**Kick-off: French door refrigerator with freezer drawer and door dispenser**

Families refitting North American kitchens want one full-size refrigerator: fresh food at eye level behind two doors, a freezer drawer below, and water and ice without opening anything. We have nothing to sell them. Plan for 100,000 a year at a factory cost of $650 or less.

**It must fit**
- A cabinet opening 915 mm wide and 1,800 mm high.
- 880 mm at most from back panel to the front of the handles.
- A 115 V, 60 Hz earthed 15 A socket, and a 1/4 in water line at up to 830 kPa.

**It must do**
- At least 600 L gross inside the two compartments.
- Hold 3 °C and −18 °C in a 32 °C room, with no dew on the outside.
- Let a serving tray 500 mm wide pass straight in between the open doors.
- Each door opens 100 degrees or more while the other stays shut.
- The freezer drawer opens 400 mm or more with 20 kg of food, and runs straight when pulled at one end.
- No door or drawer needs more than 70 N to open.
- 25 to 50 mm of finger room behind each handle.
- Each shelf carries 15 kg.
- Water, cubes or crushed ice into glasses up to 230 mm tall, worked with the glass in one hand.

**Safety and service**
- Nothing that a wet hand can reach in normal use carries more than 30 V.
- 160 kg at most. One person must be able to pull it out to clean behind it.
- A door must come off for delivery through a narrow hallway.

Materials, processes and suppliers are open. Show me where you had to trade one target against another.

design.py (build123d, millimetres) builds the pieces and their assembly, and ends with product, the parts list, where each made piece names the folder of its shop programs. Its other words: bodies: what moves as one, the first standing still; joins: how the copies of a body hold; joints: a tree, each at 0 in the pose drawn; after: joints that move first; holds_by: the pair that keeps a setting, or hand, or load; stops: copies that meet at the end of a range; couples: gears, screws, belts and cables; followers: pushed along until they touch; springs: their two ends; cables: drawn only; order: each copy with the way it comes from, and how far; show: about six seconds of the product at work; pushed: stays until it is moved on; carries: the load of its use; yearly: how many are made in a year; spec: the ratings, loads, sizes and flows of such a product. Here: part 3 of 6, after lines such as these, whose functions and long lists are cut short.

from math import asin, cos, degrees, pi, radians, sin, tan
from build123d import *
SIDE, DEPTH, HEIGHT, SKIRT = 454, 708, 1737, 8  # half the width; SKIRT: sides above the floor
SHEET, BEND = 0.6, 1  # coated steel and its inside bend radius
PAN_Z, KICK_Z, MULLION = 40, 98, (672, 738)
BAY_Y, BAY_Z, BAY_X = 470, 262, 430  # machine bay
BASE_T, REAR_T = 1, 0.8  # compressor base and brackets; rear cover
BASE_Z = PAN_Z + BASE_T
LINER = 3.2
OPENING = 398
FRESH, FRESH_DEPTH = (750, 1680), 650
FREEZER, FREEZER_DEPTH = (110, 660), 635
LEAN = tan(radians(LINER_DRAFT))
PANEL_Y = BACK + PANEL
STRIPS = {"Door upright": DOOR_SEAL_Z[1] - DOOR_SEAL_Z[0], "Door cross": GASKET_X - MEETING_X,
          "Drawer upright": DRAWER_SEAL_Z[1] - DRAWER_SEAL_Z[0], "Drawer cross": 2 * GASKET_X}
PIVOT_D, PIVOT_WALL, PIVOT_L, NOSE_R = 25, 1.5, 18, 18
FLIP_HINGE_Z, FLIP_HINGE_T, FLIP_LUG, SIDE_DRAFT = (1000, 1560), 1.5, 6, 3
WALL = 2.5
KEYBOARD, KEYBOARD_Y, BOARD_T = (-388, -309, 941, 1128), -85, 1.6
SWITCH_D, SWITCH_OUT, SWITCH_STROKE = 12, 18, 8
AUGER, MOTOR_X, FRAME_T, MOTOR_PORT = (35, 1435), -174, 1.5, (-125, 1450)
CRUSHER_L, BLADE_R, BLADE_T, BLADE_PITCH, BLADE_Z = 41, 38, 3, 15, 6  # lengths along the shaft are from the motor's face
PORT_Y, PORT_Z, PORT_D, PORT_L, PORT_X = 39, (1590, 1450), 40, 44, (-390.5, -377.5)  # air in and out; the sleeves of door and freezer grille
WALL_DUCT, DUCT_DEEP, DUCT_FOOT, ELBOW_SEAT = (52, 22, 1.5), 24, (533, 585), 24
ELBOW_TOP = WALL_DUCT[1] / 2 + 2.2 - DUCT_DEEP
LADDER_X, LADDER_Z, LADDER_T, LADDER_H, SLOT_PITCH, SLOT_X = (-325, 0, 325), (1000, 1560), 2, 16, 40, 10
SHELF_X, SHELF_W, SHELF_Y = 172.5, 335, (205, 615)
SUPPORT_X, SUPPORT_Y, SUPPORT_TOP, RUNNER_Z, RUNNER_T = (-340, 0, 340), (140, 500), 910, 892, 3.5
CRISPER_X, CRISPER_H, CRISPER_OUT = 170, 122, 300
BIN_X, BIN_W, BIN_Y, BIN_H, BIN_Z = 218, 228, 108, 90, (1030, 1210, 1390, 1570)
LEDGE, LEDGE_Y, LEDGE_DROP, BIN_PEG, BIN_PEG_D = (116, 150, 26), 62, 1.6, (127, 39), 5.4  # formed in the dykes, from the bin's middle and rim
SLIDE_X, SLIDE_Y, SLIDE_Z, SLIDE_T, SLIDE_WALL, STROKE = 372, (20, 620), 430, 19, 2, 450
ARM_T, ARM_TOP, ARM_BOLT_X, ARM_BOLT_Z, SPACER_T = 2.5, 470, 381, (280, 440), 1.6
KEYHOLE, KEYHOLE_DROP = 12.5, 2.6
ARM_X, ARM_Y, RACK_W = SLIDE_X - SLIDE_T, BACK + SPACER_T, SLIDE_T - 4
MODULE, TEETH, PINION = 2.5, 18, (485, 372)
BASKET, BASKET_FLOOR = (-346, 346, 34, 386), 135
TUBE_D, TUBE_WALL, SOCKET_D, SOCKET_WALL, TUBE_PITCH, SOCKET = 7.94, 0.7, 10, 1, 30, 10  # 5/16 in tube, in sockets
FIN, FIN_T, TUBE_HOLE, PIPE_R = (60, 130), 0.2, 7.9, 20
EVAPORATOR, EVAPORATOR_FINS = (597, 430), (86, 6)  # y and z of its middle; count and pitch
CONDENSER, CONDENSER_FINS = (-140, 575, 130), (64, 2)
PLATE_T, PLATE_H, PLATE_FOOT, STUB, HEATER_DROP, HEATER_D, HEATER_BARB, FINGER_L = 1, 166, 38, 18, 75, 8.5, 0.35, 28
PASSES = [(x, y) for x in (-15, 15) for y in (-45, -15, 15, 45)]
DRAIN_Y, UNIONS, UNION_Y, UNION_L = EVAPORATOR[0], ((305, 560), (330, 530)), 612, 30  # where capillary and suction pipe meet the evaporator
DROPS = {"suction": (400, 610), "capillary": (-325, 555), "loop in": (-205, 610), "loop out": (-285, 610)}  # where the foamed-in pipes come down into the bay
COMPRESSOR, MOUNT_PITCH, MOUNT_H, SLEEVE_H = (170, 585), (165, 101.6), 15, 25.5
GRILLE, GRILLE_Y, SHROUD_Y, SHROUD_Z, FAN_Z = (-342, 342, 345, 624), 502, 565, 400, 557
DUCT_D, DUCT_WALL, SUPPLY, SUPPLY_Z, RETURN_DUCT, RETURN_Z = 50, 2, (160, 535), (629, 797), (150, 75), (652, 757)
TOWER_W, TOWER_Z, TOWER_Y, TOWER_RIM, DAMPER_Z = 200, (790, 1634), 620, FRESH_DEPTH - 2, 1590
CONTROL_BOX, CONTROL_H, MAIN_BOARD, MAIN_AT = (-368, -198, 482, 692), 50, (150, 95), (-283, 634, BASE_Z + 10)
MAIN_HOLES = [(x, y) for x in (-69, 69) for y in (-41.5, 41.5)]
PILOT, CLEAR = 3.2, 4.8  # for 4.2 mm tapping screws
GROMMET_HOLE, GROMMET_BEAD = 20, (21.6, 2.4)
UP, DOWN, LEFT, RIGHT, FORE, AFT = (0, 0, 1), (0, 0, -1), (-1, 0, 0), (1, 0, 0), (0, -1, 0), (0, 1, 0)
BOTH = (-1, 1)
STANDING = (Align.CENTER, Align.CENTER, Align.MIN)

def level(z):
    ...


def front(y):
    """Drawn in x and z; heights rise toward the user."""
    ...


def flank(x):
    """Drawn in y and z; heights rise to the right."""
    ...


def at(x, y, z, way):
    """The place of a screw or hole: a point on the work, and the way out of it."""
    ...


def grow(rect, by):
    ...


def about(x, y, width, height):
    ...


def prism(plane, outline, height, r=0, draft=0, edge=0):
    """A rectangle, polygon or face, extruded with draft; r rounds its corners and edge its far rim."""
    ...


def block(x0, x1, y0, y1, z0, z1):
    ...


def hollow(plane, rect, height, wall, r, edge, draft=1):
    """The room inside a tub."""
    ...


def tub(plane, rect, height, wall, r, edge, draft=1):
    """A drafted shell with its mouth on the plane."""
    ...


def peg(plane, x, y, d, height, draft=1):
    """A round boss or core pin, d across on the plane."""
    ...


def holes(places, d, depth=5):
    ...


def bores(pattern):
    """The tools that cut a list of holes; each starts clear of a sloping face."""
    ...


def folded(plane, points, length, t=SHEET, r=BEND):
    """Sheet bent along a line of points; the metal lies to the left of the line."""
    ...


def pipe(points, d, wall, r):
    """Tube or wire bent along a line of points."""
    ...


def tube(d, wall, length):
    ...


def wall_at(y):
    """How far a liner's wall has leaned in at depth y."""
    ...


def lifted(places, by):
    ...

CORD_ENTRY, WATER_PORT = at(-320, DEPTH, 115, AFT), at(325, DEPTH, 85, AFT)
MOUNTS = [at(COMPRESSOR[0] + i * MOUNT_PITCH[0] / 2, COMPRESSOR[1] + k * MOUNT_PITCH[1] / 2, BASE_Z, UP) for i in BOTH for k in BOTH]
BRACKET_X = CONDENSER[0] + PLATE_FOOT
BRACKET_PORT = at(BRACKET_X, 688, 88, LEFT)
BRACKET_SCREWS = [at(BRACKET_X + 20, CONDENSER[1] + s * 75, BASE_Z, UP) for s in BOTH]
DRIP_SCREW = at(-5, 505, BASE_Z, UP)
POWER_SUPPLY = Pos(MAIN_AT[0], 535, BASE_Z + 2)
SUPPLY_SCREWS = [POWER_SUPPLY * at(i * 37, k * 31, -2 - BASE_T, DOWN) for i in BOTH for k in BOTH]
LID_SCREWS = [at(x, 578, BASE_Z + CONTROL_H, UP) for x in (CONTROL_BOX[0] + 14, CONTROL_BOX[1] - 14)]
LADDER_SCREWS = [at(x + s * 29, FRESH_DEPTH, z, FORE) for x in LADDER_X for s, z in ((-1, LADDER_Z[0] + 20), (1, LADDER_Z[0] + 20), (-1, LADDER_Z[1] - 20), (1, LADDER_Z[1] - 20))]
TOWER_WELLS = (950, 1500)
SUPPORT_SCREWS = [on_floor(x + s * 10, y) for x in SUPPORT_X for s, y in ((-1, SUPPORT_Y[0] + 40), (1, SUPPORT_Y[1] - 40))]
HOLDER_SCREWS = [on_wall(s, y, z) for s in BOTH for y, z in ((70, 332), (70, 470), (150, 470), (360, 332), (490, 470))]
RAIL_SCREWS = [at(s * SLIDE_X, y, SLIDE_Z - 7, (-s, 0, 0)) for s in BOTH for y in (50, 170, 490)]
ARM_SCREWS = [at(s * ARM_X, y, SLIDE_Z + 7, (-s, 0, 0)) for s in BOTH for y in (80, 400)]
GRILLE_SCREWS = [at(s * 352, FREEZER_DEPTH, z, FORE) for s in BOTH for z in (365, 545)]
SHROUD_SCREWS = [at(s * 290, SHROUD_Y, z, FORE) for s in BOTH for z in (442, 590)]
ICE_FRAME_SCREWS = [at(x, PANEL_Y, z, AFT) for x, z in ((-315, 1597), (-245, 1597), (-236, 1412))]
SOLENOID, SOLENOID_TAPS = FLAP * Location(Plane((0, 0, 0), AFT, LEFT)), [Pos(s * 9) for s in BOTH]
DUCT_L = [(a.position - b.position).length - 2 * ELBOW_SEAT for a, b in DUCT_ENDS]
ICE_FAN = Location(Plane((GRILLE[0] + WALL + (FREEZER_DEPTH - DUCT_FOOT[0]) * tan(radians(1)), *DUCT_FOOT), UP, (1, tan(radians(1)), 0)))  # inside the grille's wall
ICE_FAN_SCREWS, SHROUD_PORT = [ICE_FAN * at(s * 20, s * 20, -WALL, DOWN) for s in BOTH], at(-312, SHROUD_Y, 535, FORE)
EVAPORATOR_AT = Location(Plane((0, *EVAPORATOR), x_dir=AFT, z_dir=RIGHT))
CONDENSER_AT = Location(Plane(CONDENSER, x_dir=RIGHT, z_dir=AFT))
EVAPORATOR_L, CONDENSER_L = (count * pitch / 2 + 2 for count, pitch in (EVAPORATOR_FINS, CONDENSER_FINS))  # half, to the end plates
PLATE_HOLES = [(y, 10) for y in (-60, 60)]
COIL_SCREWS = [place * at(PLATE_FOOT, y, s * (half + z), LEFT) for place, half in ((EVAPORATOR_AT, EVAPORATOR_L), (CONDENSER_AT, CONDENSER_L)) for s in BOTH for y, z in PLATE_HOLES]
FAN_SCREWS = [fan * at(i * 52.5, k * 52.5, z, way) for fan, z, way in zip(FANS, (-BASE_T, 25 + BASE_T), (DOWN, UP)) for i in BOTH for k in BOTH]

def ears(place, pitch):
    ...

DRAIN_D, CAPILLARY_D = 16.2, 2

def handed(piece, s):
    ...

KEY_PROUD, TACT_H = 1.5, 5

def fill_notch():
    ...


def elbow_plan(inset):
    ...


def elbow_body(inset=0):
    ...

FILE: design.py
def elbow_room():
    """The socket for the duct, and the passage behind it."""
    width, height, _ = WALL_DUCT
    passage = prism(front(ELBOW_SEAT), about(0, -DUCT_DEEP, width - 1, height - 1), 50, draft=0.5) & prism(level(0), elbow_plan(2.4), -2 * DUCT_DEEP)
    return passage + prism(front(ELBOW_SEAT + 12), about(0, -DUCT_DEEP, width + 0.4, height + 0.4), 12, draft=0.5)


def make_duct_elbow():  # leads from a port in the liner into a duct in the wall's foam
    with BuildPart() as part:
        add([elbow_body(), peg(level(ELBOW_TOP), 0, 0, PORT_D + 3, -ELBOW_TOP - LINER), peg(level(0), 0, 0, PORT_D, -LINER, 0)])
        add([elbow_room(), peg(level(0), 0, 0, PORT_D - 4, -DUCT_DEEP, 0.5)], mode=Mode.SUBTRACT)
    return part.part


def duct_body(length, inset=0):
    return prism(level(0), grow(about(0, 0, *WALL_DUCT[:2]), -inset), length, r=2 - inset)


def make_supply_duct():
    return duct_body(DUCT_L[0]) - duct_body(DUCT_L[0], WALL_DUCT[2])


def make_return_duct():
    return duct_body(DUCT_L[1]) - duct_body(DUCT_L[1], WALL_DUCT[2])

def make_port_sleeve():  # its end presses into a duct seal
    return tube(PORT_D, DUCT_WALL, PORT_L)


FAN_SLEEVE_L = ICE_FAN.position.X - PORT_X[1] - 0.4


def make_fan_sleeve():  # ends just short of the ice fan
    return tube(PORT_D, DUCT_WALL, FAN_SLEEVE_L)


# ---- Cooling circuit: compressor, condenser, warm loop, drier, capillary, evaporator, suction pipe

def fin_block(count, pitch):
    with BuildSketch() as fin:
        Rectangle(*FIN)
        with Locations(*PASSES):
            Circle(TUBE_HOLE / 2, mode=Mode.SUBTRACT)
    with BuildPart() as part:
        with Locations(*[(0, 0, k * pitch) for k in range(count)]):
            add(prism(level(0), fin.sketch, FIN_T))
        for s in BOTH:  # flanges space the fins
            if pitch > 5:
                add(block(*about(s * (FIN[0] - FIN_T) / 2, 0, FIN_T, FIN[1]), 0, (count - 1) * pitch))
            else:
                add(block(*about(0, s * (FIN[1] - FIN_T) / 2, FIN[0], FIN_T), 0, (count - 1) * pitch))
    return part.part


def make_evaporator_fins():
    return fin_block(*EVAPORATOR_FINS)


def make_condenser_fins():
    return fin_block(*CONDENSER_FINS)


def make_end_plate():
    r = HEATER_D / 2
    with BuildPart() as part:
        add(folded(front(PLATE_H / 2), [(-FIN[0] / 2, 0), (PLATE_FOOT, 0), (PLATE_FOOT, 17)], PLATE_H, PLATE_T))
        add(bores(holes([at(x, y, PLATE_T, UP) for x, y in PASSES], TUBE_HOLE)), mode=Mode.SUBTRACT)
        with BuildSketch():  # the heater snaps in from the front, over the barb of a finger
            with Locations((0, HEATER_DROP)):
                Circle(r)
                Polygon((-FIN[0], -r), (0, -r), (0, r - 2), (FINGER_L, r - 2), (FINGER_L, r), (0, r), (0, r - HEATER_BARB), (-6, r - HEATER_BARB), (-6, 3 * r), (-FIN[0], 3 * r), align=None)
            mirror(about=Plane.XZ)
        extrude(amount=PLATE_T, mode=Mode.SUBTRACT)
        add(bores(holes([at(PLATE_FOOT, y, z, RIGHT) for y, z in PLATE_HOLES], CLEAR)), mode=Mode.SUBTRACT)
    return part.part


def u_path(low, high):
    return [(0, -TUBE_PITCH / 2, high), (0, -TUBE_PITCH / 2, low), (0, TUBE_PITCH / 2, low), (0, TUBE_PITCH / 2, high)]


U_R = TUBE_PITCH / 2
EVAPORATOR_PATH, CONDENSER_PATH = (u_path(-half - 4 - U_R, half + STUB) for half in (EVAPORATOR_L, CONDENSER_L))
RETURN_PATH = u_path(SOCKET + 5 + U_R, 0)
TUBE_TOP = PASSES[3][1]
TAIL_X, TAIL_Z = EVAPORATOR_L + STUB - SOCKET, EVAPORATOR[1] + TUBE_TOP
(IN_X, IN_Z), (OUT_X, OUT_Z), (IN_Y, OUT_Y) = *UNIONS, [EVAPORATOR[0] + s * U_R for s in BOTH]
INLET_PATH = [(TAIL_X, IN_Y, TAIL_Z), (IN_X, IN_Y, TAIL_Z), (IN_X, IN_Y, IN_Z), (IN_X, UNION_Y, IN_Z)]
OUTLET_PATH = [(TAIL_X, OUT_Y, TAIL_Z), (OUT_X, OUT_Y, TAIL_Z), (OUT_X, IN_Y - 20, OUT_Z), (OUT_X, UNION_Y, OUT_Z)]
# All joints in the bay face the rear, in the open, 87 mm under its roof
JOINT_Y, JOINT_Z, PIPES_Y, STUBS_X = CONDENSER[1] + CONDENSER_L + STUB - SOCKET, CONDENSER[2] + TUBE_TOP, 690, [COMPRESSOR[0] + s * 65 for s in BOTH]


def link(start, end, *legs):
    """From one joint in the bay to another; a long hairpin between its legs lets the compressor shake."""
    loop = [(legs[0], PIPES_Y), (legs[0], 505), (legs[1], 505), (legs[1], PIPES_Y)] if legs else []
    return [(x, y, JOINT_Z) for x, y in ((start, JOINT_Y), (start, PIPES_Y), *loop, (end, PIPES_Y), (end, JOINT_Y))]


def drop(name, z):
    """From the foam over the bay down to a joint."""
    x, y = DROPS[name]
    return [(x, y, z), (x, y, JOINT_Z), (x, y + JOINT_Y + SOCKET - DROPS["suction"][1], JOINT_Z)]


def serpentine(y):
    """In the foam behind the freezer, where the capillary is soldered along the suction pipe for 1.4 m."""
    return [(-OUT_X, y, OUT_Z), (-OUT_X, y, 400), (DROPS["suction"][0], y, 400)]


DISCHARGE_PATH, LIQUID_PATH = link(STUBS_X[0], CONDENSER[0] + U_R, 45, -40), link(CONDENSER[0] - U_R, DROPS["loop in"][0])
SUCTION_LOOP_PATH, LIQUID_D, LIQUID_WALL = link(STUBS_X[1], DROPS["suction"][0], 290, 345), 6.35, 0.75
SUCTION_Y, STEP_MID, CAPILLARY_WALL = 672, 285, 0.6  # 0.8 bore, 2.6 m long
CAPILLARY_Y = SUCTION_Y + (TUBE_D + CAPILLARY_D) / 2
SUCTION_PATH = [(OUT_X, UNION_Y, OUT_Z), (OUT_X, SUCTION_Y, OUT_Z), *serpentine(SUCTION_Y), (DROPS["suction"][0], SUCTION_Y, STEP_MID), *drop("suction", STEP_MID)]
CAPILLARY_PATH = [(IN_X, UNION_Y, IN_Z), (IN_X, CAPILLARY_Y, IN_Z), (IN_X - 70, CAPILLARY_Y, OUT_Z), *serpentine(CAPILLARY_Y), (DROPS["suction"][0], CAPILLARY_Y, 335),
                  *[(DROPS["capillary"][0], CAPILLARY_Y, z) for z in (335, STEP_MID)], *drop("capillary", STEP_MID)]
LOOP_D, LOOP_WALL, LOOP_R, LOOP_X, LOOP_Z = 4.76, 0.7, 12, 434, (82.5, 686)  # warm liquid keeps the mullion and the freezer's flanges dry
LOOP_Y = SHEET + LOOP_D / 2


def loop_half(name, s):
    x, high, low = DROPS[name][0], BAY_Z + 8, PAN_Z + 10
    leg = [(x, y, z) for y, z in ((BAY_Y - 12, high), (BAY_Y - 12, low), (LOOP_Y, low), (LOOP_Y, LOOP_Z[0]))]
    return [*drop(name, high)[::-1], *leg, *[(s * LOOP_X, LOOP_Y, z) for z in LOOP_Z]]


LOOP_PATH = loop_half("loop in", 1) + loop_half("loop out", -1)[::-1]


def hairpin(path, d, wall):
    with BuildPart() as part:
        with BuildLine() as line:
            a, b = [(0, y, z + U_R * (1 if path[0][2] > z else -1)) for _, y, z in path[1:3]]
            Line(path[0], a)
            ThreePointArc(a, (0, 0, path[1][2]), b)
            Line(b, path[3])
        with BuildSketch(Plane(path[0])):
            Circle(d / 2)
            Circle(d / 2 - wall, mode=Mode.SUBTRACT)
        sweep(path=line.wire())
    return part.part


def make_evaporator_hairpin():
    return hairpin(EVAPORATOR_PATH, TUBE_D, TUBE_WALL)


def make_condenser_hairpin():
    return hairpin(CONDENSER_PATH, TUBE_D, TUBE_WALL)


def make_return_bend():
    return hairpin(RETURN_PATH, SOCKET_D, SOCKET_WALL)


def make_inlet_tail():
    return pipe(INLET_PATH, SOCKET_D, SOCKET_WALL, U_R)


def make_outlet_tail():
    return pipe(OUTLET_PATH, SOCKET_D, SOCKET_WALL, U_R)


def make_discharge_pipe():
    return pipe(DISCHARGE_PATH, SOCKET_D, SOCKET_WALL, PIPE_R)


def make_liquid_pipe():
    return pipe(LIQUID_PATH, LIQUID_D, LIQUID_WALL, PIPE_R)


def make_warm_loop():
    return pipe(LOOP_PATH, LOOP_D, LOOP_WALL, LOOP_R)


def make_capillary():
    return pipe(CAPILLARY_PATH, CAPILLARY_D, CAPILLARY_WALL, PIPE_R)


def make_suction_pipe():
    return pipe(SUCTION_PATH, TUBE_D, TUBE_WALL, PIPE_R)


def make_suction_loop():
    return pipe(SUCTION_LOOP_PATH, SOCKET_D, SOCKET_WALL, PIPE_R)


def coil_places(place, half, fins, down):
    """Fins, end plates, hairpins and return bends of a coil; down is the way, in its y, that points to the floor."""
    ends = [place * Pos(Z=half), place * Pos(Z=-half) * Rot(180, 0, 0)]
    hairpins = [place * Pos(x, y) for x in (-15, 15) for y in (-30, 30)]
    bends = [place * Pos(x, y, half + STUB - SOCKET) * Rot(0, 0, turn) for x, y, turn in ((-15, 0, 0), (15, 0, 0), (0, down * TUBE_TOP, 90))]
    return place * Pos(Z=-(fins[0] - 1) * fins[1] / 2), ends, hairpins, bends


EVAPORATOR_COIL = coil_places(EVAPORATOR_AT, EVAPORATOR_L, EVAPORATOR_FINS, -1)
CONDENSER_COIL = coil_places(CONDENSER_AT, CONDENSER_L, CONDENSER_FINS, 1)


def make_fan_bracket():  # parts the bay, so that the fan draws in fresh air
    y0, y1, top = BAY_Y + 5, DEPTH - 2.5, BAY_Z - 2
    with BuildPart() as part:
        add(folded(front(y1), [(BRACKET_X, top), (BRACKET_X, BASE_Z), (BRACKET_X + 35, BASE_Z)], y1 - y0, BASE_T))
        add(peg(flank(BRACKET_X), *CONDENSER[1:], 116, BASE_T, 0), mode=Mode.SUBTRACT)
        add(prism(flank(BRACKET_X), about(y1, JOINT_Z, 52, 22), BASE_T, r=3), mode=Mode.SUBTRACT)  # for the discharge pipe
        add(bores(holes(COIL_SCREWS[4:], PILOT) + holes(FAN_SCREWS[4:], 4.5) + holes([BRACKET_PORT], GROMMET_HOLE) + holes(lifted(BRACKET_SCREWS, BASE_T), CLEAR)), mode=Mode.SUBTRACT)
    return part.part


def make_water_tray():  # meltwater dries here, in the condenser's warm air
    x, y, _ = DRIP_SCREW.position
    with BuildPart() as part:
        add(tub(level(BASE_Z + 45), (-62, 55, 484, 680), -45, 2, 12, 4, 2))
        add(peg(level(BASE_Z), x, y, 16, 44, 0.6))
        add([peg(level(BASE_Z + 44), x, y, 11.6, -42, 0.6), peg(level(BASE_Z), x, y, CLEAR, 2, 0)], mode=Mode.SUBTRACT)
    return part.part


GUTTER_Z, GUTTER_SPOUT, GUTTER, GUTTER_T, GUTTER_DEEP = 344.5, 215, (680, 75.6), 0.8, (9, 16)  # deep at its ends and at the drain
DRAIN_TUBE = (16, 1.5, GUTTER_Z - GUTTER_DEEP[1] + GUTTER_T - GUTTER_SPOUT)


def gutter_body(inset):
    """Its floor falls from both ends to the drain."""
    high, low = (GUTTER_Z - deep + inset for deep in GUTTER_DEEP)
    with BuildSketch() as floor:
        with BuildLine():
            ThreePointArc((-GUTTER[0] / 2, high), (0, low), (GUTTER[0] / 2, high))
            Polyline((GUTTER[0] / 2, high), (GUTTER[0] / 2, GUTTER_Z), (-GUTTER[0] / 2, GUTTER_Z), (-GUTTER[0] / 2, high))
        make_face()
    with BuildPart() as part:
        add(prism(level(GUTTER_Z), grow(about(0, 0, *GUTTER), -inset), -30, 16 - inset, 0.5) & prism(front(50), floor.sketch, 100))
        fillet(part.faces().sort_by(Axis.Z)[0].edges(), 6 - inset)
    return part.part


def make_gutter():  # wider than the coil with its bends and tails; aluminium, as it lies under the defrost heater
    with BuildPart() as part:
        add(gutter_body(0))
        add([gutter_body(GUTTER_T), peg(level(GUTTER_Z), 0, 0, DRAIN_TUBE[0] + 0.1, -30, 0)], mode=Mode.SUBTRACT)
    return part.part


def make_drain_tube():
    return tube(*DRAIN_TUBE)


def grille_body(inset):
    return prism(front(FREEZER_DEPTH), grow((*GRILLE[:2], GRILLE[2] - 30, GRILLE[3]), -inset), FREEZER_DEPTH - GRILLE_Y - inset, 8 - inset, 1, 6 - inset)


GRILLE_TOP = Pos(*SUPPLY, GRILLE[3] - (FREEZER_DEPTH - SUPPLY[1]) * tan(radians(1))) * Rot(1, 0, 0)
GRILLE_HOLES = holes([GRILLE_TOP, at(GRILLE[0], *DUCT_FOOT, LEFT)], PORT_D + 0.2, 6) + holes(ICE_FAN_SCREWS, 3.2)


def make_freezer_grille(pattern=GRILLE_HOLES):  # air returns through its lower slots
    with BuildPart() as part:
        add([grille_body(0), prism(front(FREEZER_DEPTH), (-360, 360, GRILLE[2], 608), WALL)])
        add(grille_body(WALL), mode=Mode.SUBTRACT)
        add(block(-SIDE, SIDE, 565, FREEZER_DEPTH + 1, GRILLE[2] - 40, GRILLE[2]), mode=Mode.SUBTRACT)  # makes room for the gutter
        for screw in SHROUD_SCREWS:
            x, _, z = screw.position
            add(peg(front(GRILLE_Y + 1), x, z, 16, GRILLE_Y + 1 - SHROUD_Y))
            add([peg(front(GRILLE_Y), x, z, 12, GRILLE_Y - SHROUD_Y + WALL), peg(front(SHROUD_Y), x, z, CLEAR, WALL, 0)], mode=Mode.SUBTRACT)
        with BuildSketch(front(GRILLE_Y)):
            with Locations((0, 570)):
                with GridLocations(170, 14, 3, 2):
                    SlotOverall(130, 6)
            with Locations((0, 360)):  # for the returning air; too narrow for a finger, as the defrost heater can burn it
                with GridLocations(9, 37, 63, 2):
                    SlotOverall(33, 6, rotation=90)
            with Locations((300, 337)):  # for the sensor's lead
                SlotOverall(24, 6, rotation=90)
        extrude(amount=-WALL, mode=Mode.SUBTRACT)
        add(bores(holes(lifted(GRILLE_SCREWS, WALL), CLEAR) + pattern), mode=Mode.SUBTRACT)
    return part.part


def make_fan_shroud():
    with BuildPart() as part:
        add(folded(flank(-335), [(GRILLE_Y + 4, SHROUD_Z), (SHROUD_Y + BASE_T, SHROUD_Z), (SHROUD_Y + BASE_T, 619.5)], 670, BASE_T))
        add(peg(front(SHROUD_Y), 0, FAN_Z, 116, -BASE_T, 0), mode=Mode.SUBTRACT)
        add(bores(holes(SHROUD_SCREWS, PILOT) + holes(FAN_SCREWS[:4], 4.5) + holes([SHROUD_PORT], GROMMET_HOLE)), mode=Mode.SUBTRACT)
    return part.part


DAM, DAM_X = (78, 70, 12), 301
DAMS = [Pos(s * DAM_X, SHROUD_Y + BASE_T + DAM[1] / 2, z) for s, z in zip(BOTH, (424, 454))]  # between the bends of the coil


def make_air_dam():  # keeps the air from passing beside the evaporator; the notch takes the leads
    return prism(level(0), about(0, 0, *DAM[:2]), DAM[2]) - prism(level(0), about(0, DAM[1] / 2, 12, 22), DAM[2])


def make_air_sleeve():
    return tube(DUCT_D, DUCT_WALL, SUPPLY_Z[1] - SUPPLY_Z[0])


def make_return_sleeve():
    return tube(DUCT_D, DUCT_WALL, RETURN_Z[1] - RETURN_Z[0])


TOWER, TOWER_WALL = (-TOWER_W / 2, TOWER_W / 2, *TOWER_Z), 3
TOWER_HOLES = holes([at(0, SUPPLY[1], TOWER_Z[0], DOWN)], DUCT_D + 0.4, 7)
TOWER_SEAL_T, TOWER_LINING_T, SEAL_T = 3, 6, 10


def make_air_tower(pattern=TOWER_HOLES):  # feeds the damper
    rim = front(TOWER_RIM)
    rooms = [(TOWER, TOWER_Y), ((-40, 40, TOWER_Z[0], 860), SUPPLY[1] - 32)]
    with BuildPart() as part:
        add([prism(rim, rect, TOWER_RIM - y, 10, 1, 5) for rect, y in rooms])
        add([hollow(rim, rect, TOWER_RIM - y, TOWER_WALL, 10, 5) for rect, y in rooms], mode=Mode.SUBTRACT)
        for z in TOWER_WELLS:  # they stand on the liner and set the squeeze of the seal
            add(peg(front(TOWER_Y + 1), 0, z, 16, TOWER_Y + 1 - FRESH_DEPTH))
            add([peg(front(TOWER_Y), 0, z, 12, TOWER_Y - FRESH_DEPTH + WALL), peg(front(FRESH_DEPTH), 0, z, CLEAR, WALL, 0)], mode=Mode.SUBTRACT)
        add(peg(front(TOWER_Y + 1), 0, DAMPER_Z, DUCT_D + 5, -14))
        add(peg(front(TOWER_Y), 0, DAMPER_Z, DUCT_D + 0.4, -20, 0.5), mode=Mode.SUBTRACT)
        if pattern:
            add(bores(pattern), mode=Mode.SUBTRACT)
    return part.part


def make_tower_seal():
    with BuildPart() as part:
        add(prism(front(TOWER_RIM), grow(TOWER, 2), -TOWER_SEAL_T, r=12))
        add(prism(front(TOWER_RIM), grow(TOWER, -6), -TOWER_SEAL_T, r=4), mode=Mode.SUBTRACT)
    return part.part


def make_tower_lining():  # keeps the air cold on its way up
    inner = front(TOWER_Y + TOWER_WALL)
    with BuildPart() as part:
        add(prism(inner, (7 - TOWER_W / 2, TOWER_W / 2 - 7, 870, 1555), -TOWER_LINING_T, r=4))
        add([peg(inner, 0, z, 17, -TOWER_LINING_T, 0) for z in TOWER_WELLS], mode=Mode.SUBTRACT)
    return part.part


def make_duct_seal():  # a sleeve presses 3.5 into it, and wipes off it when the door opens or the grille comes out
    return tube(PORT_D + 16, 10.5, SEAL_T)


# ---- Controls and lamp

BOX_HOLES = holes([at(x, CONTROL_BOX[3], BASE_Z + 35, AFT) for x in (-320, -245)], 16)


def make_control_box(pattern=BOX_HOLES):
    floor = level(BASE_Z + 2)
    with BuildPart() as part:
        add(tub(level(BASE_Z + CONTROL_H), CONTROL_BOX, -CONTROL_H, 2, 6, 3))
        for x, y in MAIN_HOLES:
            add(peg(floor, MAIN_AT[0] + x, MAIN_AT[1] + y, 6.5, MAIN_AT[2] - BASE_Z - 2))
            add(peg(level(MAIN_AT[2]), MAIN_AT[0] + x, MAIN_AT[1] + y, 2.3, BASE_Z + 1.2 - MAIN_AT[2], 0.5), mode=Mode.SUBTRACT)
        add([peg(floor, MAIN_AT[0] + x, MAIN_AT[1] + 44, 4, MAIN_AT[2] - BASE_Z - 2) for x in (-9.5, 35)])  # behind the terminals and plugs
        for screw in LID_SCREWS:
            x, y, z = screw.position
            add(peg(floor, x, y, 10, CONTROL_H - 2, 0.5))
            add([peg(level(z), x, y, PILOT + 0.1, -14, 0.5), peg(level(BASE_Z), x, y, 6, CONTROL_H - 16)], mode=Mode.SUBTRACT)
        add(bores(holes(SUPPLY_SCREWS, 3.6) + pattern), mode=Mode.SUBTRACT)
    return part.part


def make_control_lid():
    top = BASE_Z + CONTROL_H + 2
    with BuildPart() as part:
        add(tub(level(top - 8), grow(CONTROL_BOX, 2.5), 8, 2, 8.5, 2.4))
        add(bores(holes(lifted(LID_SCREWS, 2), CLEAR)), mode=Mode.SUBTRACT)
    return part.part

def make_main_board():
    with BuildPart() as part:
        add(prism(level(0), about(0, 0, *MAIN_BOARD), BOARD_T, r=2))
        with Locations(*MAIN_HOLES):
            Hole(1.6)
    return part.part


LAMP_HOLES = holes([at(0, -35, 5, FORE)], 7)

def make_lamp_cover(pattern=LAMP_HOLES):  # the freezer has no lamp of its own
    with BuildPart() as part:
        add([prism(level(0), about(0, 0, 300, 70), 20, 15, 5, 6), prism(level(0), about(0, 0, 340, 24), 2, 6)])
        add(hollow(level(0), about(0, 0, 300, 70), 20, 2, 15, 6, 5), mode=Mode.SUBTRACT)
        add(bores(holes(ears(Pos(Z=2), 324), CLEAR) + pattern), mode=Mode.SUBTRACT)
    return part.part


# ---- Storage

def make_ladder():
    length = LADDER_Z[1] - LADDER_Z[0]
    hat = [(36, 0), (19, 0), (19, LADDER_T - LADDER_H), (-19, LADDER_T - LADDER_H), (-19, 0), (-36, 0)]
    with BuildPart() as part:
        add(folded(level(0), hat, length, LADDER_T, LADDER_T))
        with BuildSketch(front(-LADDER_H)):
            with Locations((0, length / 2)):
                with GridLocations(2 * SLOT_X, SLOT_PITCH, 2, 13):
                    Rectangle(3, 20)
        extrude(amount=-LADDER_T, mode=Mode.SUBTRACT)
        add(bores(holes([Pos(0, -FRESH_DEPTH, -LADDER_Z[0]) * p for p in lifted(LADDER_SCREWS[4:8], LADDER_T)], CLEAR)), mode=Mode.SUBTRACT)
    return part.part


CROWN_Y, SHELF_ARM_T, HOOK_DROP = FRESH_DEPTH - LADDER_H, 2, 10
SHELF_ARM_X = SHELF_X - SLOT_X


def make_shelf_arm():  # hangs by its hook and stands on a peg two slots lower; the shelf's rear skirt lies in its notch
    tip, rear, gap = SHELF_Y[0] - CROWN_Y + 8, SHELF_Y[1] - CROWN_Y, LADDER_T + 0.7
    notch = [(rear - 3.5, 0), (rear - 3.5, -9), (rear + 1, -9), (rear + 1, 0)]
    hook = [(gap + 11, 0), (gap + 11, -18), (gap, -18), (gap, -HOOK_DROP), (0, -HOOK_DROP)]
    low = -HOOK_DROP - 2 * SLOT_PITCH
    with BuildPart() as part:
        add(prism(flank(-SHELF_ARM_T / 2), [(tip, 0), *notch, *hook, (0, low + 8), (7, low + 8), (7, low), (0, low), (0, low - 12), (-30, low - 12), (tip, -14)], SHELF_ARM_T))
    return part.part


def frame(rect):
    """A spill rim above and a skirt below a ledge that carries the glass."""
    with BuildPart() as part:
        add([prism(level(0), rect, 8, 6, 1), prism(level(0), rect, -8, 6, 1)])
        add([prism(level(8), grow(rect, -WALL), WALL - 8, 4, 1), prism(level(-8), grow(rect, -WALL), 8, 4, 1)], mode=Mode.SUBTRACT)
        add(prism(level(0), grow(rect, -28), WALL, r=10), mode=Mode.SUBTRACT)
    return part.part


SHELF = (-SHELF_W / 2, SHELF_W / 2, *SHELF_Y)
CRISPER_COVER = (SUPPORT_X[0] - 15, SUPPORT_X[2] + 15, SUPPORT_Y[0] - 3, SUPPORT_Y[1] + 4.5)


def make_shelf_frame():
    with BuildPart() as part:
        add(frame(SHELF))
        for s in BOTH:  # a groove for each arm
            for x in (SHELF_ARM_X - 2.4, SHELF_ARM_X + 2.4):
                add(prism(level(0), about(s * x, sum(SHELF_Y) / 2, 1.8, SHELF_Y[1] - SHELF_Y[0] - 4), -6, draft=0.5))
    return part.part


def make_crisper_cover():
    return frame(CRISPER_COVER)


SUPPORT_HOLES = holes(lifted(SUPPORT_SCREWS[2:4], WALL + 0.3), CLEAR)


def make_crisper_support(pattern=SUPPORT_HOLES):
    y0, y1 = SUPPORT_Y
    a, b = FRESH[0] + wall_at(y0), FRESH[0] + wall_at(y1)
    keeper = RUNNER_Z + RUNNER_T + 1
    ribs = [([(y0, a), (y1, b), (y1, b + WALL), (y0, a + WALL)], 16), ((y0, y1, RUNNER_Z - RUNNER_T, RUNNER_Z), 12), ((y0, y1, keeper, keeper + 3), 11),
            ((y0, y1, SUPPORT_TOP - WALL, SUPPORT_TOP), 10), ((y1 - WALL, y1, b + 1, SUPPORT_TOP - 1), 8),
            *[((y, y + WALL, RUNNER_Z - 35, RUNNER_Z - 1), 11.5) for y in (y0 + 1, y0 + 20)]]  # the last two carry the runner's tip when the crisper is out
    with BuildPart() as part:
        for s in BOTH:
            add(prism(flank(0), [(y0, a), (y1, b), (y1, SUPPORT_TOP), (y0, SUPPORT_TOP)], s * WALL / 2, draft=0.5))
            add([prism(flank(0), outline, s * height, draft=0.5) for outline, height in ribs])
        if pattern:
            add(bores(pattern), mode=Mode.SUBTRACT)
    return part.part


CRISPER_Y = (SUPPORT_Y[0] - 20, SUPPORT_Y[1] - WALL)
CRISPER_TAB = SUPPORT_Y[0] - 0.5 + CRISPER_OUT


def make_crisper():
    rim, body = (-CRISPER_X + 2, CRISPER_X - 2, *CRISPER_Y), (-CRISPER_X + 15, CRISPER_X - 15, CRISPER_Y[0] + 28, CRISPER_Y[1] - 4)
    top = level(RUNNER_Z + RUNNER_T)
    with BuildPart() as part:
        add([prism(top, rim, -RUNNER_T, 4), prism(top, body, -CRISPER_H, 15, 2, 12)])
        add(prism(top, (-140, 140, CRISPER_Y[0] + 0.5, CRISPER_Y[0] + 3.5), -25, draft=1))  # finger pull
        add([prism(level(RUNNER_Z + 1), about(s * 156.5, CRISPER_TAB + 5, WALL, 10), 14, draft=1) for s in BOTH])  # stops against the cover
        add(hollow(top, body, -CRISPER_H, WALL, 15, 12, 2), mode=Mode.SUBTRACT)
    return part.part


def make_door_bin():
    body, (x, y) = (-BIN_W / 2, BIN_W / 2, PANEL_Y + 0.5, BIN_Y), BIN_PEG
    ledge = Plane((0, PANEL_Y, 0.1 - LEDGE_DROP), z_dir=(0, tan(radians(SIDE_DRAFT)), 1))
    with BuildPart() as part:
        add(prism(level(0), (-x - 4.5, x + 4.5, 6, LEDGE_Y - 3), -8, draft=1))  # two flanges lie on the ledges, and their pegs drop into them
        split(bisect_by=ledge)
        add([prism(level(0), body, -BIN_H, 14, 1, 8), *[peg(level(-1), s * x, y, BIN_PEG_D, -11) for s in BOTH]])
        add(hollow(level(0), body, -BIN_H, WALL, 14, 8), mode=Mode.SUBTRACT)
    return part.part


HOLDER = (SLIDE_Y[0] + 5, SLIDE_Y[1] - 20, 342, 460)
HOLDER_FLANGE = [(40, 324), (380, 324), (400, 350), (585, 350), (585, 478), (40, 478)]
PITCH_R = MODULE * TEETH / 2
HOLDER_WALL = Plane((OPENING + SHEET * LEAN, 0, 0), z_dir=(-1, -LEAN, 0))


def holder(s):
    """A wedge that sets the slide parallel, with the rack for the pinion."""
    pitch, line, flank_run = pi * MODULE, PINION[1] - PITCH_R, tan(radians(20))
    tooth = [(-pitch / 4 + 0.2 - 1.25 * MODULE * flank_run, -1.25 * MODULE), (-pitch / 4 + 0.2 + MODULE * flank_run, MODULE)]
    with BuildPart() as part:
        add([prism(flank(OPENING), HOLDER, SLIDE_X - OPENING, 6, 1), prism(flank(OPENING), HOLDER_FLANGE, SLIDE_X - OPENING, 6) & prism(HOLDER_WALL, about(0, 0, 2000, 2000), WALL)])
        add(hollow(flank(OPENING), HOLDER, SLIDE_X - OPENING, WALL, 6, 0), mode=Mode.SUBTRACT)
        add([prism(flank(SLIDE_X + 1), about(y, sum(HOLDER[2:]) / 2, 1.6, HOLDER[3] - HOLDER[2] - 4), 30, draft=0.5) for y in (110, 230, 350, 450, 540)])
        for screw in RAIL_SCREWS[3:]:
            add(peg(flank(SLIDE_X + 1), screw.position.Y, screw.position.Z, 8.5, 12))
            add(peg(flank(SLIDE_X), screw.position.Y, screw.position.Z, PILOT + 0.2, 14, 0.5), mode=Mode.SUBTRACT)
        for x, shrink in ((SLIDE_X, 0), (SLIDE_X - RACK_W, 0.14)):
            teeth = [(PINION[0] + (k + 0.5) * pitch + side * (u + 0.7 * shrink), line + v - shrink) for k in range(-58, 3) for side, half in ((1, tooth), (-1, tooth[::-1])) for u, v in half]
            with BuildSketch(flank(x)):
                Polygon(*teeth, (teeth[-1][0], line - 5.5 + shrink), (teeth[0][0], line - 5.5 + shrink), align=None)
        loft(ruled=True)
        split(bisect_by=HOLDER_WALL)
        add([peg(flank(OPENING), p.position.Y, p.position.Z, 5.2, -30, 0) for p in HOLDER_SCREWS[5:]], mode=Mode.SUBTRACT)
    return handed(part.part, s)


def make_left_holder():
    return holder(-1)


def make_right_holder():
    return holder(1)


def drawer_arm(s):
    y0, y1 = BASKET[2] - 15, BASKET[3] + 15
    outline = [(-20, 255), (30, 255), (150, 385), (440, 385), (465, 357), (505, 357), (505, 455), (y1 + 10, 478), (y1, 478), (y1, ARM_TOP), (y0, ARM_TOP), (y0, 478), (y0 - 12, 478), (y0 - 18, 465), (-20, 465)]
    with BuildPart() as part:
        add(folded(level(250), [(ARM_X - ARM_T, 510), (ARM_X - ARM_T, ARM_Y), (ARM_BOLT_X + 20 + 4 * s, ARM_Y)], 240, ARM_T, ARM_T))
        add(prism(flank(340), outline, 70, r=1), mode=Mode.INTERSECT)
        for z in ARM_BOLT_Z:  # keyholes: the drawer front slides in from the right on its bolts, and its weight drops them into a seat
            slots = about(ARM_BOLT_X + s * KEYHOLE / 2, z + KEYHOLE_DROP, KEYHOLE + 6.6, 6.6), about(ARM_BOLT_X, z + 1, 6.6, 8)
            add([peg(front(0), ARM_BOLT_X + s * KEYHOLE, z + KEYHOLE_DROP, 12.5, 20, 0), *[prism(front(0), slot, 20, r=3) for slot in slots]], mode=Mode.SUBTRACT)
        add(bores(holes(lifted(ARM_SCREWS[2:], ARM_T), CLEAR) + holes([at(ARM_X, *PINION, RIGHT)], 12.6)), mode=Mode.SUBTRACT)
    return handed(part.part, s)


def make_left_arm():
    return drawer_arm(-1)


def make_right_arm():
    return drawer_arm(1)


BAR, BAR_L, PINION_W = 6, 2 * (ARM_X + 10.9), 7


def make_pinion():
    base = PITCH_R * cos(radians(20))
    involute = lambda r: (r * r / base / base - 1) ** 0.5 - Vector(base, 0).get_angle(Vector(base, (r * r - base * base) ** 0.5)) * pi / 180
    half = lambda r: (pi * MODULE / 4 - 0.1) / PITCH_R + involute(PITCH_R) - involute(max(r, base))
    radii = [PITCH_R - 1.25 * MODULE, base, PITCH_R - 0.6, PITCH_R + 0.4, PITCH_R + 1.4, PITCH_R + MODULE]
    angles = [(r, 2 * pi * k / TEETH + s * half(r) - pi / 2) for k in range(TEETH) for s, run in ((-1, radii), (1, radii[::-1])) for r in run]
    with BuildPart() as part:
        add(prism(level(0), [(r * cos(a), r * sin(a)) for r, a in angles], -PINION_W))
        add(peg(level(0), 0, 0, 38, 3))
        add(peg(level(-PINION_W), 0, 0, 34.5, PINION_W + 0.5), mode=Mode.SUBTRACT)
        add([peg(level(3), 0, 0, 12, 9), peg(level(1), 0, 0, 12, -1 - PINION_W)])
        add([prism(level(12), about(0, 0, BAR + 0.4, BAR + 0.4), -16, draft=0.6), prism(level(-4), about(0, 0, BAR - 0.06, BAR - 0.06), -3)], mode=Mode.SUBTRACT)
    return part.part


def make_cross_bar():
    with BuildPart() as part:
        Box(BAR_L, BAR, BAR)
    return part.part


def make_basket():
    wall, top = 3, level(ARM_TOP + 3)
    rim = (-ARM_X - 6, ARM_X + 6, BASKET[2] - 14, BASKET[3] + 14)
    with BuildPart() as part:
        add([prism(top, rim, -wall, 8), prism(top, BASKET, BASKET_FLOOR - ARM_TOP - wall, 25, 2, 20)])
        add([prism(level(ARM_TOP), about(s * (ARM_X + 3), sum(BASKET[2:]) / 2, WALL, 340), -8, draft=1) for s in BOTH])  # hooks over the arms
        add(hollow(top, BASKET, BASKET_FLOOR - ARM_TOP - wall, wall, 25, 20, 2), mode=Mode.SUBTRACT)
    return part.part


def make_freezer_tray():
    with BuildPart() as part:
        add(tub(level(ARM_TOP + 123), (-362, 362, 190, 400), -120, WALL, 15, 4, 1.5))
        add([prism(level(ARM_TOP + 3), about(s * 340, 290, 2, 140), -6, draft=1) for s in BOTH])  # run inside the basket's mouth
    return part.part


# ---- Bought parts

def pan_screw(d, length, point=0.8):
    across, high = {3: (5.6, 2.4), 4: (8, 3.1)}.get(d, (1.9 * d, 0.83 * d))
    with BuildPart() as part:
        Cylinder(across / 2, high, align=STANDING)
        chamfer(part.edges().sort_by(Axis.Z)[-1], 0.25 * d)
        with BuildSketch(Plane.XZ):
            Polygon((0, 0), (0, -length), (d / 2 - point * d / 2, -length), (d / 2, point * d - length), (d / 2, 0), align=None)
        revolve()
    return part.part


def hex_head(across, height):
    with BuildSketch() as head:
        RegularPolygon(across / 2, 6, major_radius=False)
    return prism(level(0), head.sketch, height)


def make_bolt(length=12):
    return hex_head(10, 4) + peg(level(0), 0, 0, 6, -length, 0)


def nut(d, across, height, collar=None):
    """A hexagon nut; the collar (across, height) is a flange or holds a nylon insert."""
    body = hex_head(across, height)
    return (body + peg(level(0), 0, 0, *collar, 0) if collar else body) - peg(level(0), 0, 0, d, 2 * height, 0)


def grommet(hole, bore, grip, upper, lower):
    """Two flanges (across, height), with a groove for the panel that lies under z = 0."""
    body = peg(level(0), 0, 0, *upper, 0) + peg(level(0), 0, 0, hole, -grip, 0) + peg(level(-grip), 0, 0, lower[0], -lower[1], 0)
    return body - peg(level(-50), 0, 0, bore, 100, 0)


def barbs(d, grip, length):
    """Two ramps on a round body, which spring out behind a panel."""
    return peg(level(-grip), 0, 0, d + 1, -length, 7) & block(-d, d, -2, 2, -grip - length, 0)


def make_pivot_bush():
    bore = PIVOT_D - 2 * PIVOT_WALL
    return peg(level(0.8), 0, 0, bore + 2, -0.8, 0) + peg(level(0), 0, 0, bore, -PIVOT_L - 1, 0) - peg(level(1), 0, 0, bore - 1.6, -PIVOT_L - 3, 0)


def make_set_screw():
    with BuildPart() as part:
        add(peg(level(0), 0, 0, 4, -10, 0))
        chamfer(part.edges().sort_by(Axis.Z)[0], 0.75)
    return part.part


def make_foot():  # its base takes a spanner under the rail
    return hex_head(30, 7) + peg(level(0), 0, 0, 10, 44, 0)


def make_e_clip():
    return tube(14, 3.5, 0.9) - block(0, 8, -2.9, 2.9, 0, 1)


def magnet(name):
    half = STRIPS[name] / 2 - 0.05
    return prism(level(8.05), [(4.9 - half, -4.9), (half - 4.9, -4.9), (half + 4.9, 4.9), (-half - 4.9, 4.9)], 2.9)


def pane(rect):
    return prism(level(WALL), grow(rect, -WALL - 2), 4, r=4)


def switch_body(grip):
    with BuildPart() as part:
        add([peg(level(0), 0, 0, 15, 2, 0), peg(level(0), 0, 0, SWITCH_D - 0.1, -22, 0), barbs(SWITCH_D, grip, 5)])
        add(peg(level(2), 0, 0, 6.2, -20, 0), mode=Mode.SUBTRACT)
    return part.part


def make_switch_plunger():
    return peg(level(SWITCH_OUT), 0, 0, 6, -SWITCH_OUT - 9, 0)


def make_tact_body():
    return block(-3, 3, -3, 3, 0, 3.5) - peg(level(3.5), 0, 0, 3.7, -1.3, 0)


def make_tact_button():
    return peg(level(TACT_H), 0, 0, 3.5, -2.3, 0)


def fan_frame(size, depth, pitch, hole):
    with BuildPart() as part:
        add([prism(level(z), about(0, 0, size, size), 4, r=size / 20) for z in (0, depth - 4)])
        Cylinder(size / 2 - 0.2, depth, align=STANDING)
        Hole(0.48 * size)
        Cylinder(0.175 * size, 3.4, align=STANDING)
        with PolarLocations(0, 2, angular_range=180):
            Box(0.98 * size, size / 27, 3.4, align=STANDING)
        with GridLocations(pitch, pitch, 2, 2):
            Hole(hole / 2)
    return part.part


def fan_rotor(size, depth):
    with BuildPart() as part:
        with Locations((0, 0, depth / 2 + 1.5)):
            Cylinder(0.175 * size, depth - 4.6)
            with PolarLocations(0.3 * size, 7):
                Box(0.3 * size, 0.215 * size, size / 80, rotation=(40, 0, 0))
    return part.part


def make_compressor():
    x, y, z = *COMPRESSOR, BASE_Z + MOUNT_H
    with BuildPart() as part:
        add(prism(level(z + 1), about(x, y, 176, 144), 155, r=70))
        fillet(part.edges().filter_by(Plane.XY), 40)
        add(prism(level(z + 80), about(x, y, 181, 149), 6, r=72))  # seam of the shell
        add(prism(level(z), about(x, y, MOUNT_PITCH[0] + 30, MOUNT_PITCH[1] + 30), 3, r=12))
        add(block(x - 30, x + 30, y + 50, y + 100, z + 25, z + 75))  # cover over terminals, starter and protector
        add([peg(front(y + 100), x + k * 8, 100, 4, 15, 0) for k in (-1, 0, 1)], mode=Mode.SUBTRACT)
        add([peg(front(y), stub, JOINT_Z, TUBE_D, y - JOINT_Y - SOCKET, 0) for stub in STUBS_X])  # discharge and suction
        add(peg(flank(x), y - 20, 150, 6.35, -110, 0))  # process tube, pinched shut after charging
        add([peg(front(y), stub, JOINT_Z, 6.5, -120, 0) for stub in STUBS_X], mode=Mode.SUBTRACT)
        add([peg(level(z), p.position.X, p.position.Y, 19, 3, 0) for p in MOUNTS], mode=Mode.SUBTRACT)
    return part.part


def make_drier():
    x, y, z = CAPILLARY_PATH[-1]
    with BuildPart() as part:
        add(pipe([*link(DROPS["loop out"][0], x)[:3], (x, y + 68, z)], LIQUID_D, LIQUID_WALL, U_R))
        add([peg(front(y), x, z, 19, -70, 0), peg(front(y), x, z, 5, SOCKET, 0)])
        add(peg(front(y - SOCKET), x, z, CAPILLARY_D + 0.1, -82, 0), mode=Mode.SUBTRACT)
    return part.part


def tube_union(d):
    """Two rings are pressed onto it with a hand tool, so no torch comes near the liner."""
    return tube(14, (14 - SOCKET_D) / 2, UNION_L / 2) + Pos(Z=-UNION_L / 2) * tube(14, (14 - d) / 2, UNION_L / 2)


def make_drain_valve():
    lips = peg(level(0), 0, 0, 20, -22, 0) & prism(flank(-10), [(-10, 0), (10, 0), (1, -22), (-1, -22)], 20)
    return lips + tube(20, 2.05, 10) - peg(level(0), 0, 0, 10, -10, 15)


def make_shroud_seal():
    y, z = SHROUD_Y, SHROUD_Z + BASE_T
    band = prism(flank(-345), [(GRILLE_Y, z), (y - 1, z), (y, z + 1), (y, 630), (y - 6, 630), (y - 6, z + 6), (GRILLE_Y, z + 6)], 690)
    return (band & grille_body(WALL - 2.3)) - block(-331.5, 331.5, GRILLE_Y + 12, y, z, 614)


def make_return_cap():
    with BuildPart() as part:
        add([Pos(Z=-8) * tube(DUCT_D - 2 * DUCT_WALL - 0.6, 1.5, 8), peg(level(10), 0, 0, 60, 2, 0)])
        with PolarLocations(DUCT_D / 2 - DUCT_WALL, 4):
            Box(4, 3, 10, align=STANDING)
    return part.part


HEATER_END, HEATER_AXIS = EVAPORATOR_L + 26, (EVAPORATOR[0], EVAPORATOR[1] - HEATER_DROP)


def make_heater():
    y, z = HEATER_AXIS
    boots = [peg(flank(s * HEATER_END), y, z, 14, -18 * s, 0) for s in BOTH]
    return peg(flank(-HEATER_END), y, z, HEATER_D, 2 * HEATER_END, 0) + boots + block(EVAPORATOR_L + 2, EVAPORATOR_L + 7, y, y + 16, z - 0.4, z + 0.4)  # and its earth tag


def eared(body, length, width, pitch):
    """A bought unit on a foot with two screw holes."""
    with BuildPart() as part:
        add([prism(level(0), about(0, 0, length, width), 2, r=3), *body])
        add(bores(holes(ears(Pos(Z=2), pitch), CLEAR)), mode=Mode.SUBTRACT)
    return part.part

def make_inlet_valve():
    return eared([block(-17, 17, -14, 14, 2, 56), peg(front(22), 0, WATER_PORT.position.Z - BASE_Z, 14, 44, 0)], 62, 20, 50)


def make_door_valve():  # inlet, icemaker, spout
    return eared([block(-29, 29, 9, 42, 0, 30), *[peg(level(30), 20 * k, 28, 13, 15, 0) for k in (-1, 0, 1)]], 62, 20, 50)


def make_water_union():
    return peg(level(6.5), 0, 0, 13, -25.5, 0) + peg(front(0), 0, 0, 12, 19, 0)

def solenoid(swing):
    stop = [(0, 0), (0, -2.1), (11, -2.1), *[(11 * cos(radians(k * swing)), 11 * sin(radians(k * swing))) for k in (0.5, 1)]]
    with BuildPart() as part:
        add(peg(level(0), 0, 0, 25.4, -18, 0))
        add([peg(level(0), 0, 0, 4.1, -15, 0), prism(level(-8), stop, -6), *[tap * peg(level(0), 0, 0, 3, -6, 0) for tap in SOLENOID_TAPS]], mode=Mode.SUBTRACT)
    return part.part


def make_solenoid_shaft():
    return peg(level(19), 0, 0, 4, -33.9, 0) + block(0, 9, -2, 0, -13.9, -8.1)


def make_filter():
    return eared([peg(flank(-100), 0, 26, 50, 200, 0)], 236, 24, 220)


def make_power_supply():
    with BuildPart() as part:
        add([block(-49.5, 32.5, -48.5, 48.5, 0, 30), block(32.5, 49.5, -48.5, 48.5, 0, 15)])  # the terminals lie on the step
        add(bores(holes([POWER_SUPPLY.inverse() * p for p in SUPPLY_SCREWS], 3, 8)), mode=Mode.SUBTRACT)
    return part.part


def make_icemaker():
    y = PANEL_Y + FRAME_T
    with BuildPart() as part:
        add([block(-335, -170, y, y + 3, 1548, 1608), block(-335, -225, y, 85, 1548, 1580), block(-225, -170, y, 95, 1548, 1608)])
        with Locations((-280, 40, 1572)):
            with GridLocations(20, 20, 5, 3):
                Box(16, 16, 16, mode=Mode.SUBTRACT)  # cells of the tray, which turns over and twists
        add([fill_notch(), *bores(holes(lifted(ICE_FRAME_SCREWS[:2], FRAME_T + 3), CLEAR))], mode=Mode.SUBTRACT)
    return part.part


WORM_BOX_L = 58  # gearbox length
WORM_BOX_W = 40  # gearbox width
WORM_BOX_H = 33  # gearbox height
WORM_END = 18  # from the shaft to the gearbox's far end
WORM_MOTOR = 31.5  # motor diameter
WORM_MOTOR_L = 52  # motor length
WORM_SHAFT = 8  # output shaft's diameter
WORM_OUT = BLADE_Z + 2 * BLADE_PITCH + BLADE_T - 0.5  # shaft beyond the mounting face, to its thread
WORM_FLAT = 6  # shaft across its two flats
WORM_THREAD = (5, 8)  # M5 and its length
WORM_BOSS = 13  # diameter of the bush round the shaft
WORM_BOSS_H = 1  # height of that bush
WORM_HX = 48  # fixing holes, along the gearbox
WORM_HY = 30  # fixing holes, across
WORM_SCREW = 4  # fixing thread, metric coarse
WORM_DEEP = 6  # depth of the thread


def make_worm_gearbox():
    mid = WORM_END - WORM_BOX_L / 2
    with BuildPart() as gearbox:
        with Locations((mid, 0, -WORM_BOX_H / 2)):
            Box(WORM_BOX_L, WORM_BOX_W, WORM_BOX_H)
        fillet(gearbox.edges().filter_by(Axis.Z), 3)
        with BuildSketch(Plane.XY.offset(-2)):
            with Locations((mid, 0)):
                RectangleRounded(WORM_BOX_L, WORM_BOX_W, 3)
                RectangleRounded(WORM_BOX_L - 0.8, WORM_BOX_W - 0.8, 2.6, mode=Mode.SUBTRACT)
        extrude(amount=-0.4, mode=Mode.SUBTRACT)  # the joint under the cover plate
        with Locations((0, 0, WORM_BOSS_H / 2)):
            Cylinder(WORM_BOSS / 2, WORM_BOSS_H)
        with Locations((0, 0, -WORM_BOX_H / 2)):
            Cylinder(WORM_SHAFT / 2 + 0.05, 2 * WORM_BOX_H, mode=Mode.SUBTRACT)
        with Locations(*[(mid + x * WORM_HX / 2, y * WORM_HY / 2, -WORM_DEEP / 2) for x in (-1, 1) for y in (-1, 1)]):
            Cylinder(WORM_SCREW / 2, WORM_DEEP, mode=Mode.SUBTRACT)
    return gearbox.part


def make_worm_motor():
    back = WORM_END - WORM_BOX_L - WORM_MOTOR_L
    with BuildPart() as motor:
        with Locations(Location((back + WORM_MOTOR_L / 2, 0, -WORM_BOX_H / 2), (0, 90, 0))):
            Cylinder(WORM_MOTOR / 2, WORM_MOTOR_L)
        fillet(motor.faces().sort_by(Axis.X)[0].edges(), 1.5)
        with Locations(Location((back - 1.2, 0, -WORM_BOX_H / 2), (0, 90, 0))):
            Cylinder(WORM_MOTOR * 0.2, 2.4)  # the rear bearing
    return motor.part


def make_worm_tags():
    back = WORM_END - WORM_BOX_L - WORM_MOTOR_L
    with BuildPart() as tags:
        with Locations((back - 4, WORM_MOTOR * 0.33, -WORM_BOX_H / 2), (back - 4, -WORM_MOTOR * 0.33, -WORM_BOX_H / 2)):
            Box(8, 0.5, 2.8)
            Cylinder(0.6, 3, rotation=(90, 0, 0), mode=Mode.SUBTRACT)
    return tags.part


def make_worm_shaft():
    with BuildPart() as shaft:
        add(peg(level(WORM_OUT), 0, 0, WORM_SHAFT, -WORM_OUT - WORM_BOX_H, 0))
        add([prism(level(BLADE_Z), about(s * WORM_FLAT, 0, WORM_FLAT, WORM_SHAFT), WORM_OUT) for s in BOTH], mode=Mode.SUBTRACT)
        add(peg(level(WORM_OUT), 0, 0, *WORM_THREAD, 0))
    return shaft.part


def make_damper():
    with BuildPart() as part:
        add([prism(level(0), about(0, 0, 90, 70), 28, r=6), peg(level(0), 0, 0, DUCT_D, -14, 0)])
        add([peg(level(-14), 0, 0, DUCT_D - 4, 20, 0), prism(level(3), about(0, 0, 84, 64), 22)], mode=Mode.SUBTRACT)
        with Locations((0, 0, 27)):
            with GridLocations(0, 11, 1, 5):
                Box(70, 6, 6, mode=Mode.SUBTRACT)
    return part.part


def make_cord_bush():
    with BuildPart() as part:
        add([peg(level(0), 0, 0, 17, 7.2, 0) & block(-9, 9, -7.5, 7.5, 0, 8), peg(level(0), 0, 0, 13.8, -10.8, 0) & block(-9, 9, -6.2, 6.2, -11, 0), barbs(14, REAR_T, 6)])
        Hole(4)
    return part.part


def make_plug():  # NEMA 5-15P
    with BuildPart() as part:
        add([prism(level(0), about(0, -5.2, 26, 27), 26, r=8), peg(level(26), 0, -5.2, 12, 20, 3), peg(level(0), 0, -11.89, 4.75, -20.6, 0)])
        add([block(*about(s * 6.35, 0, 1.52, 6.35), -17.5, 0) for s in BOTH])
    return part.part


def make_slide_fixed():
    with BuildPart() as part:
        add(block(*SLIDE_Y, -26.5, 26.5, 0, 16))
        add([block(SLIDE_Y[0] + 2, SLIDE_Y[1], -24.5, 24.5, SLIDE_WALL, 14), block(*SLIDE_Y, -20, 20, SLIDE_WALL, 17)], mode=Mode.SUBTRACT)
        add(bores(holes([at(p.position.Y, s * 7, SLIDE_WALL, UP) for p in RAIL_SCREWS[:3] for s in BOTH], 4.5)), mode=Mode.SUBTRACT)
    return part.part


SLIDE_TAPS = [Pos(p.position.Y, s * 7, SLIDE_T) for p in ARM_SCREWS[:2] for s in BOTH]
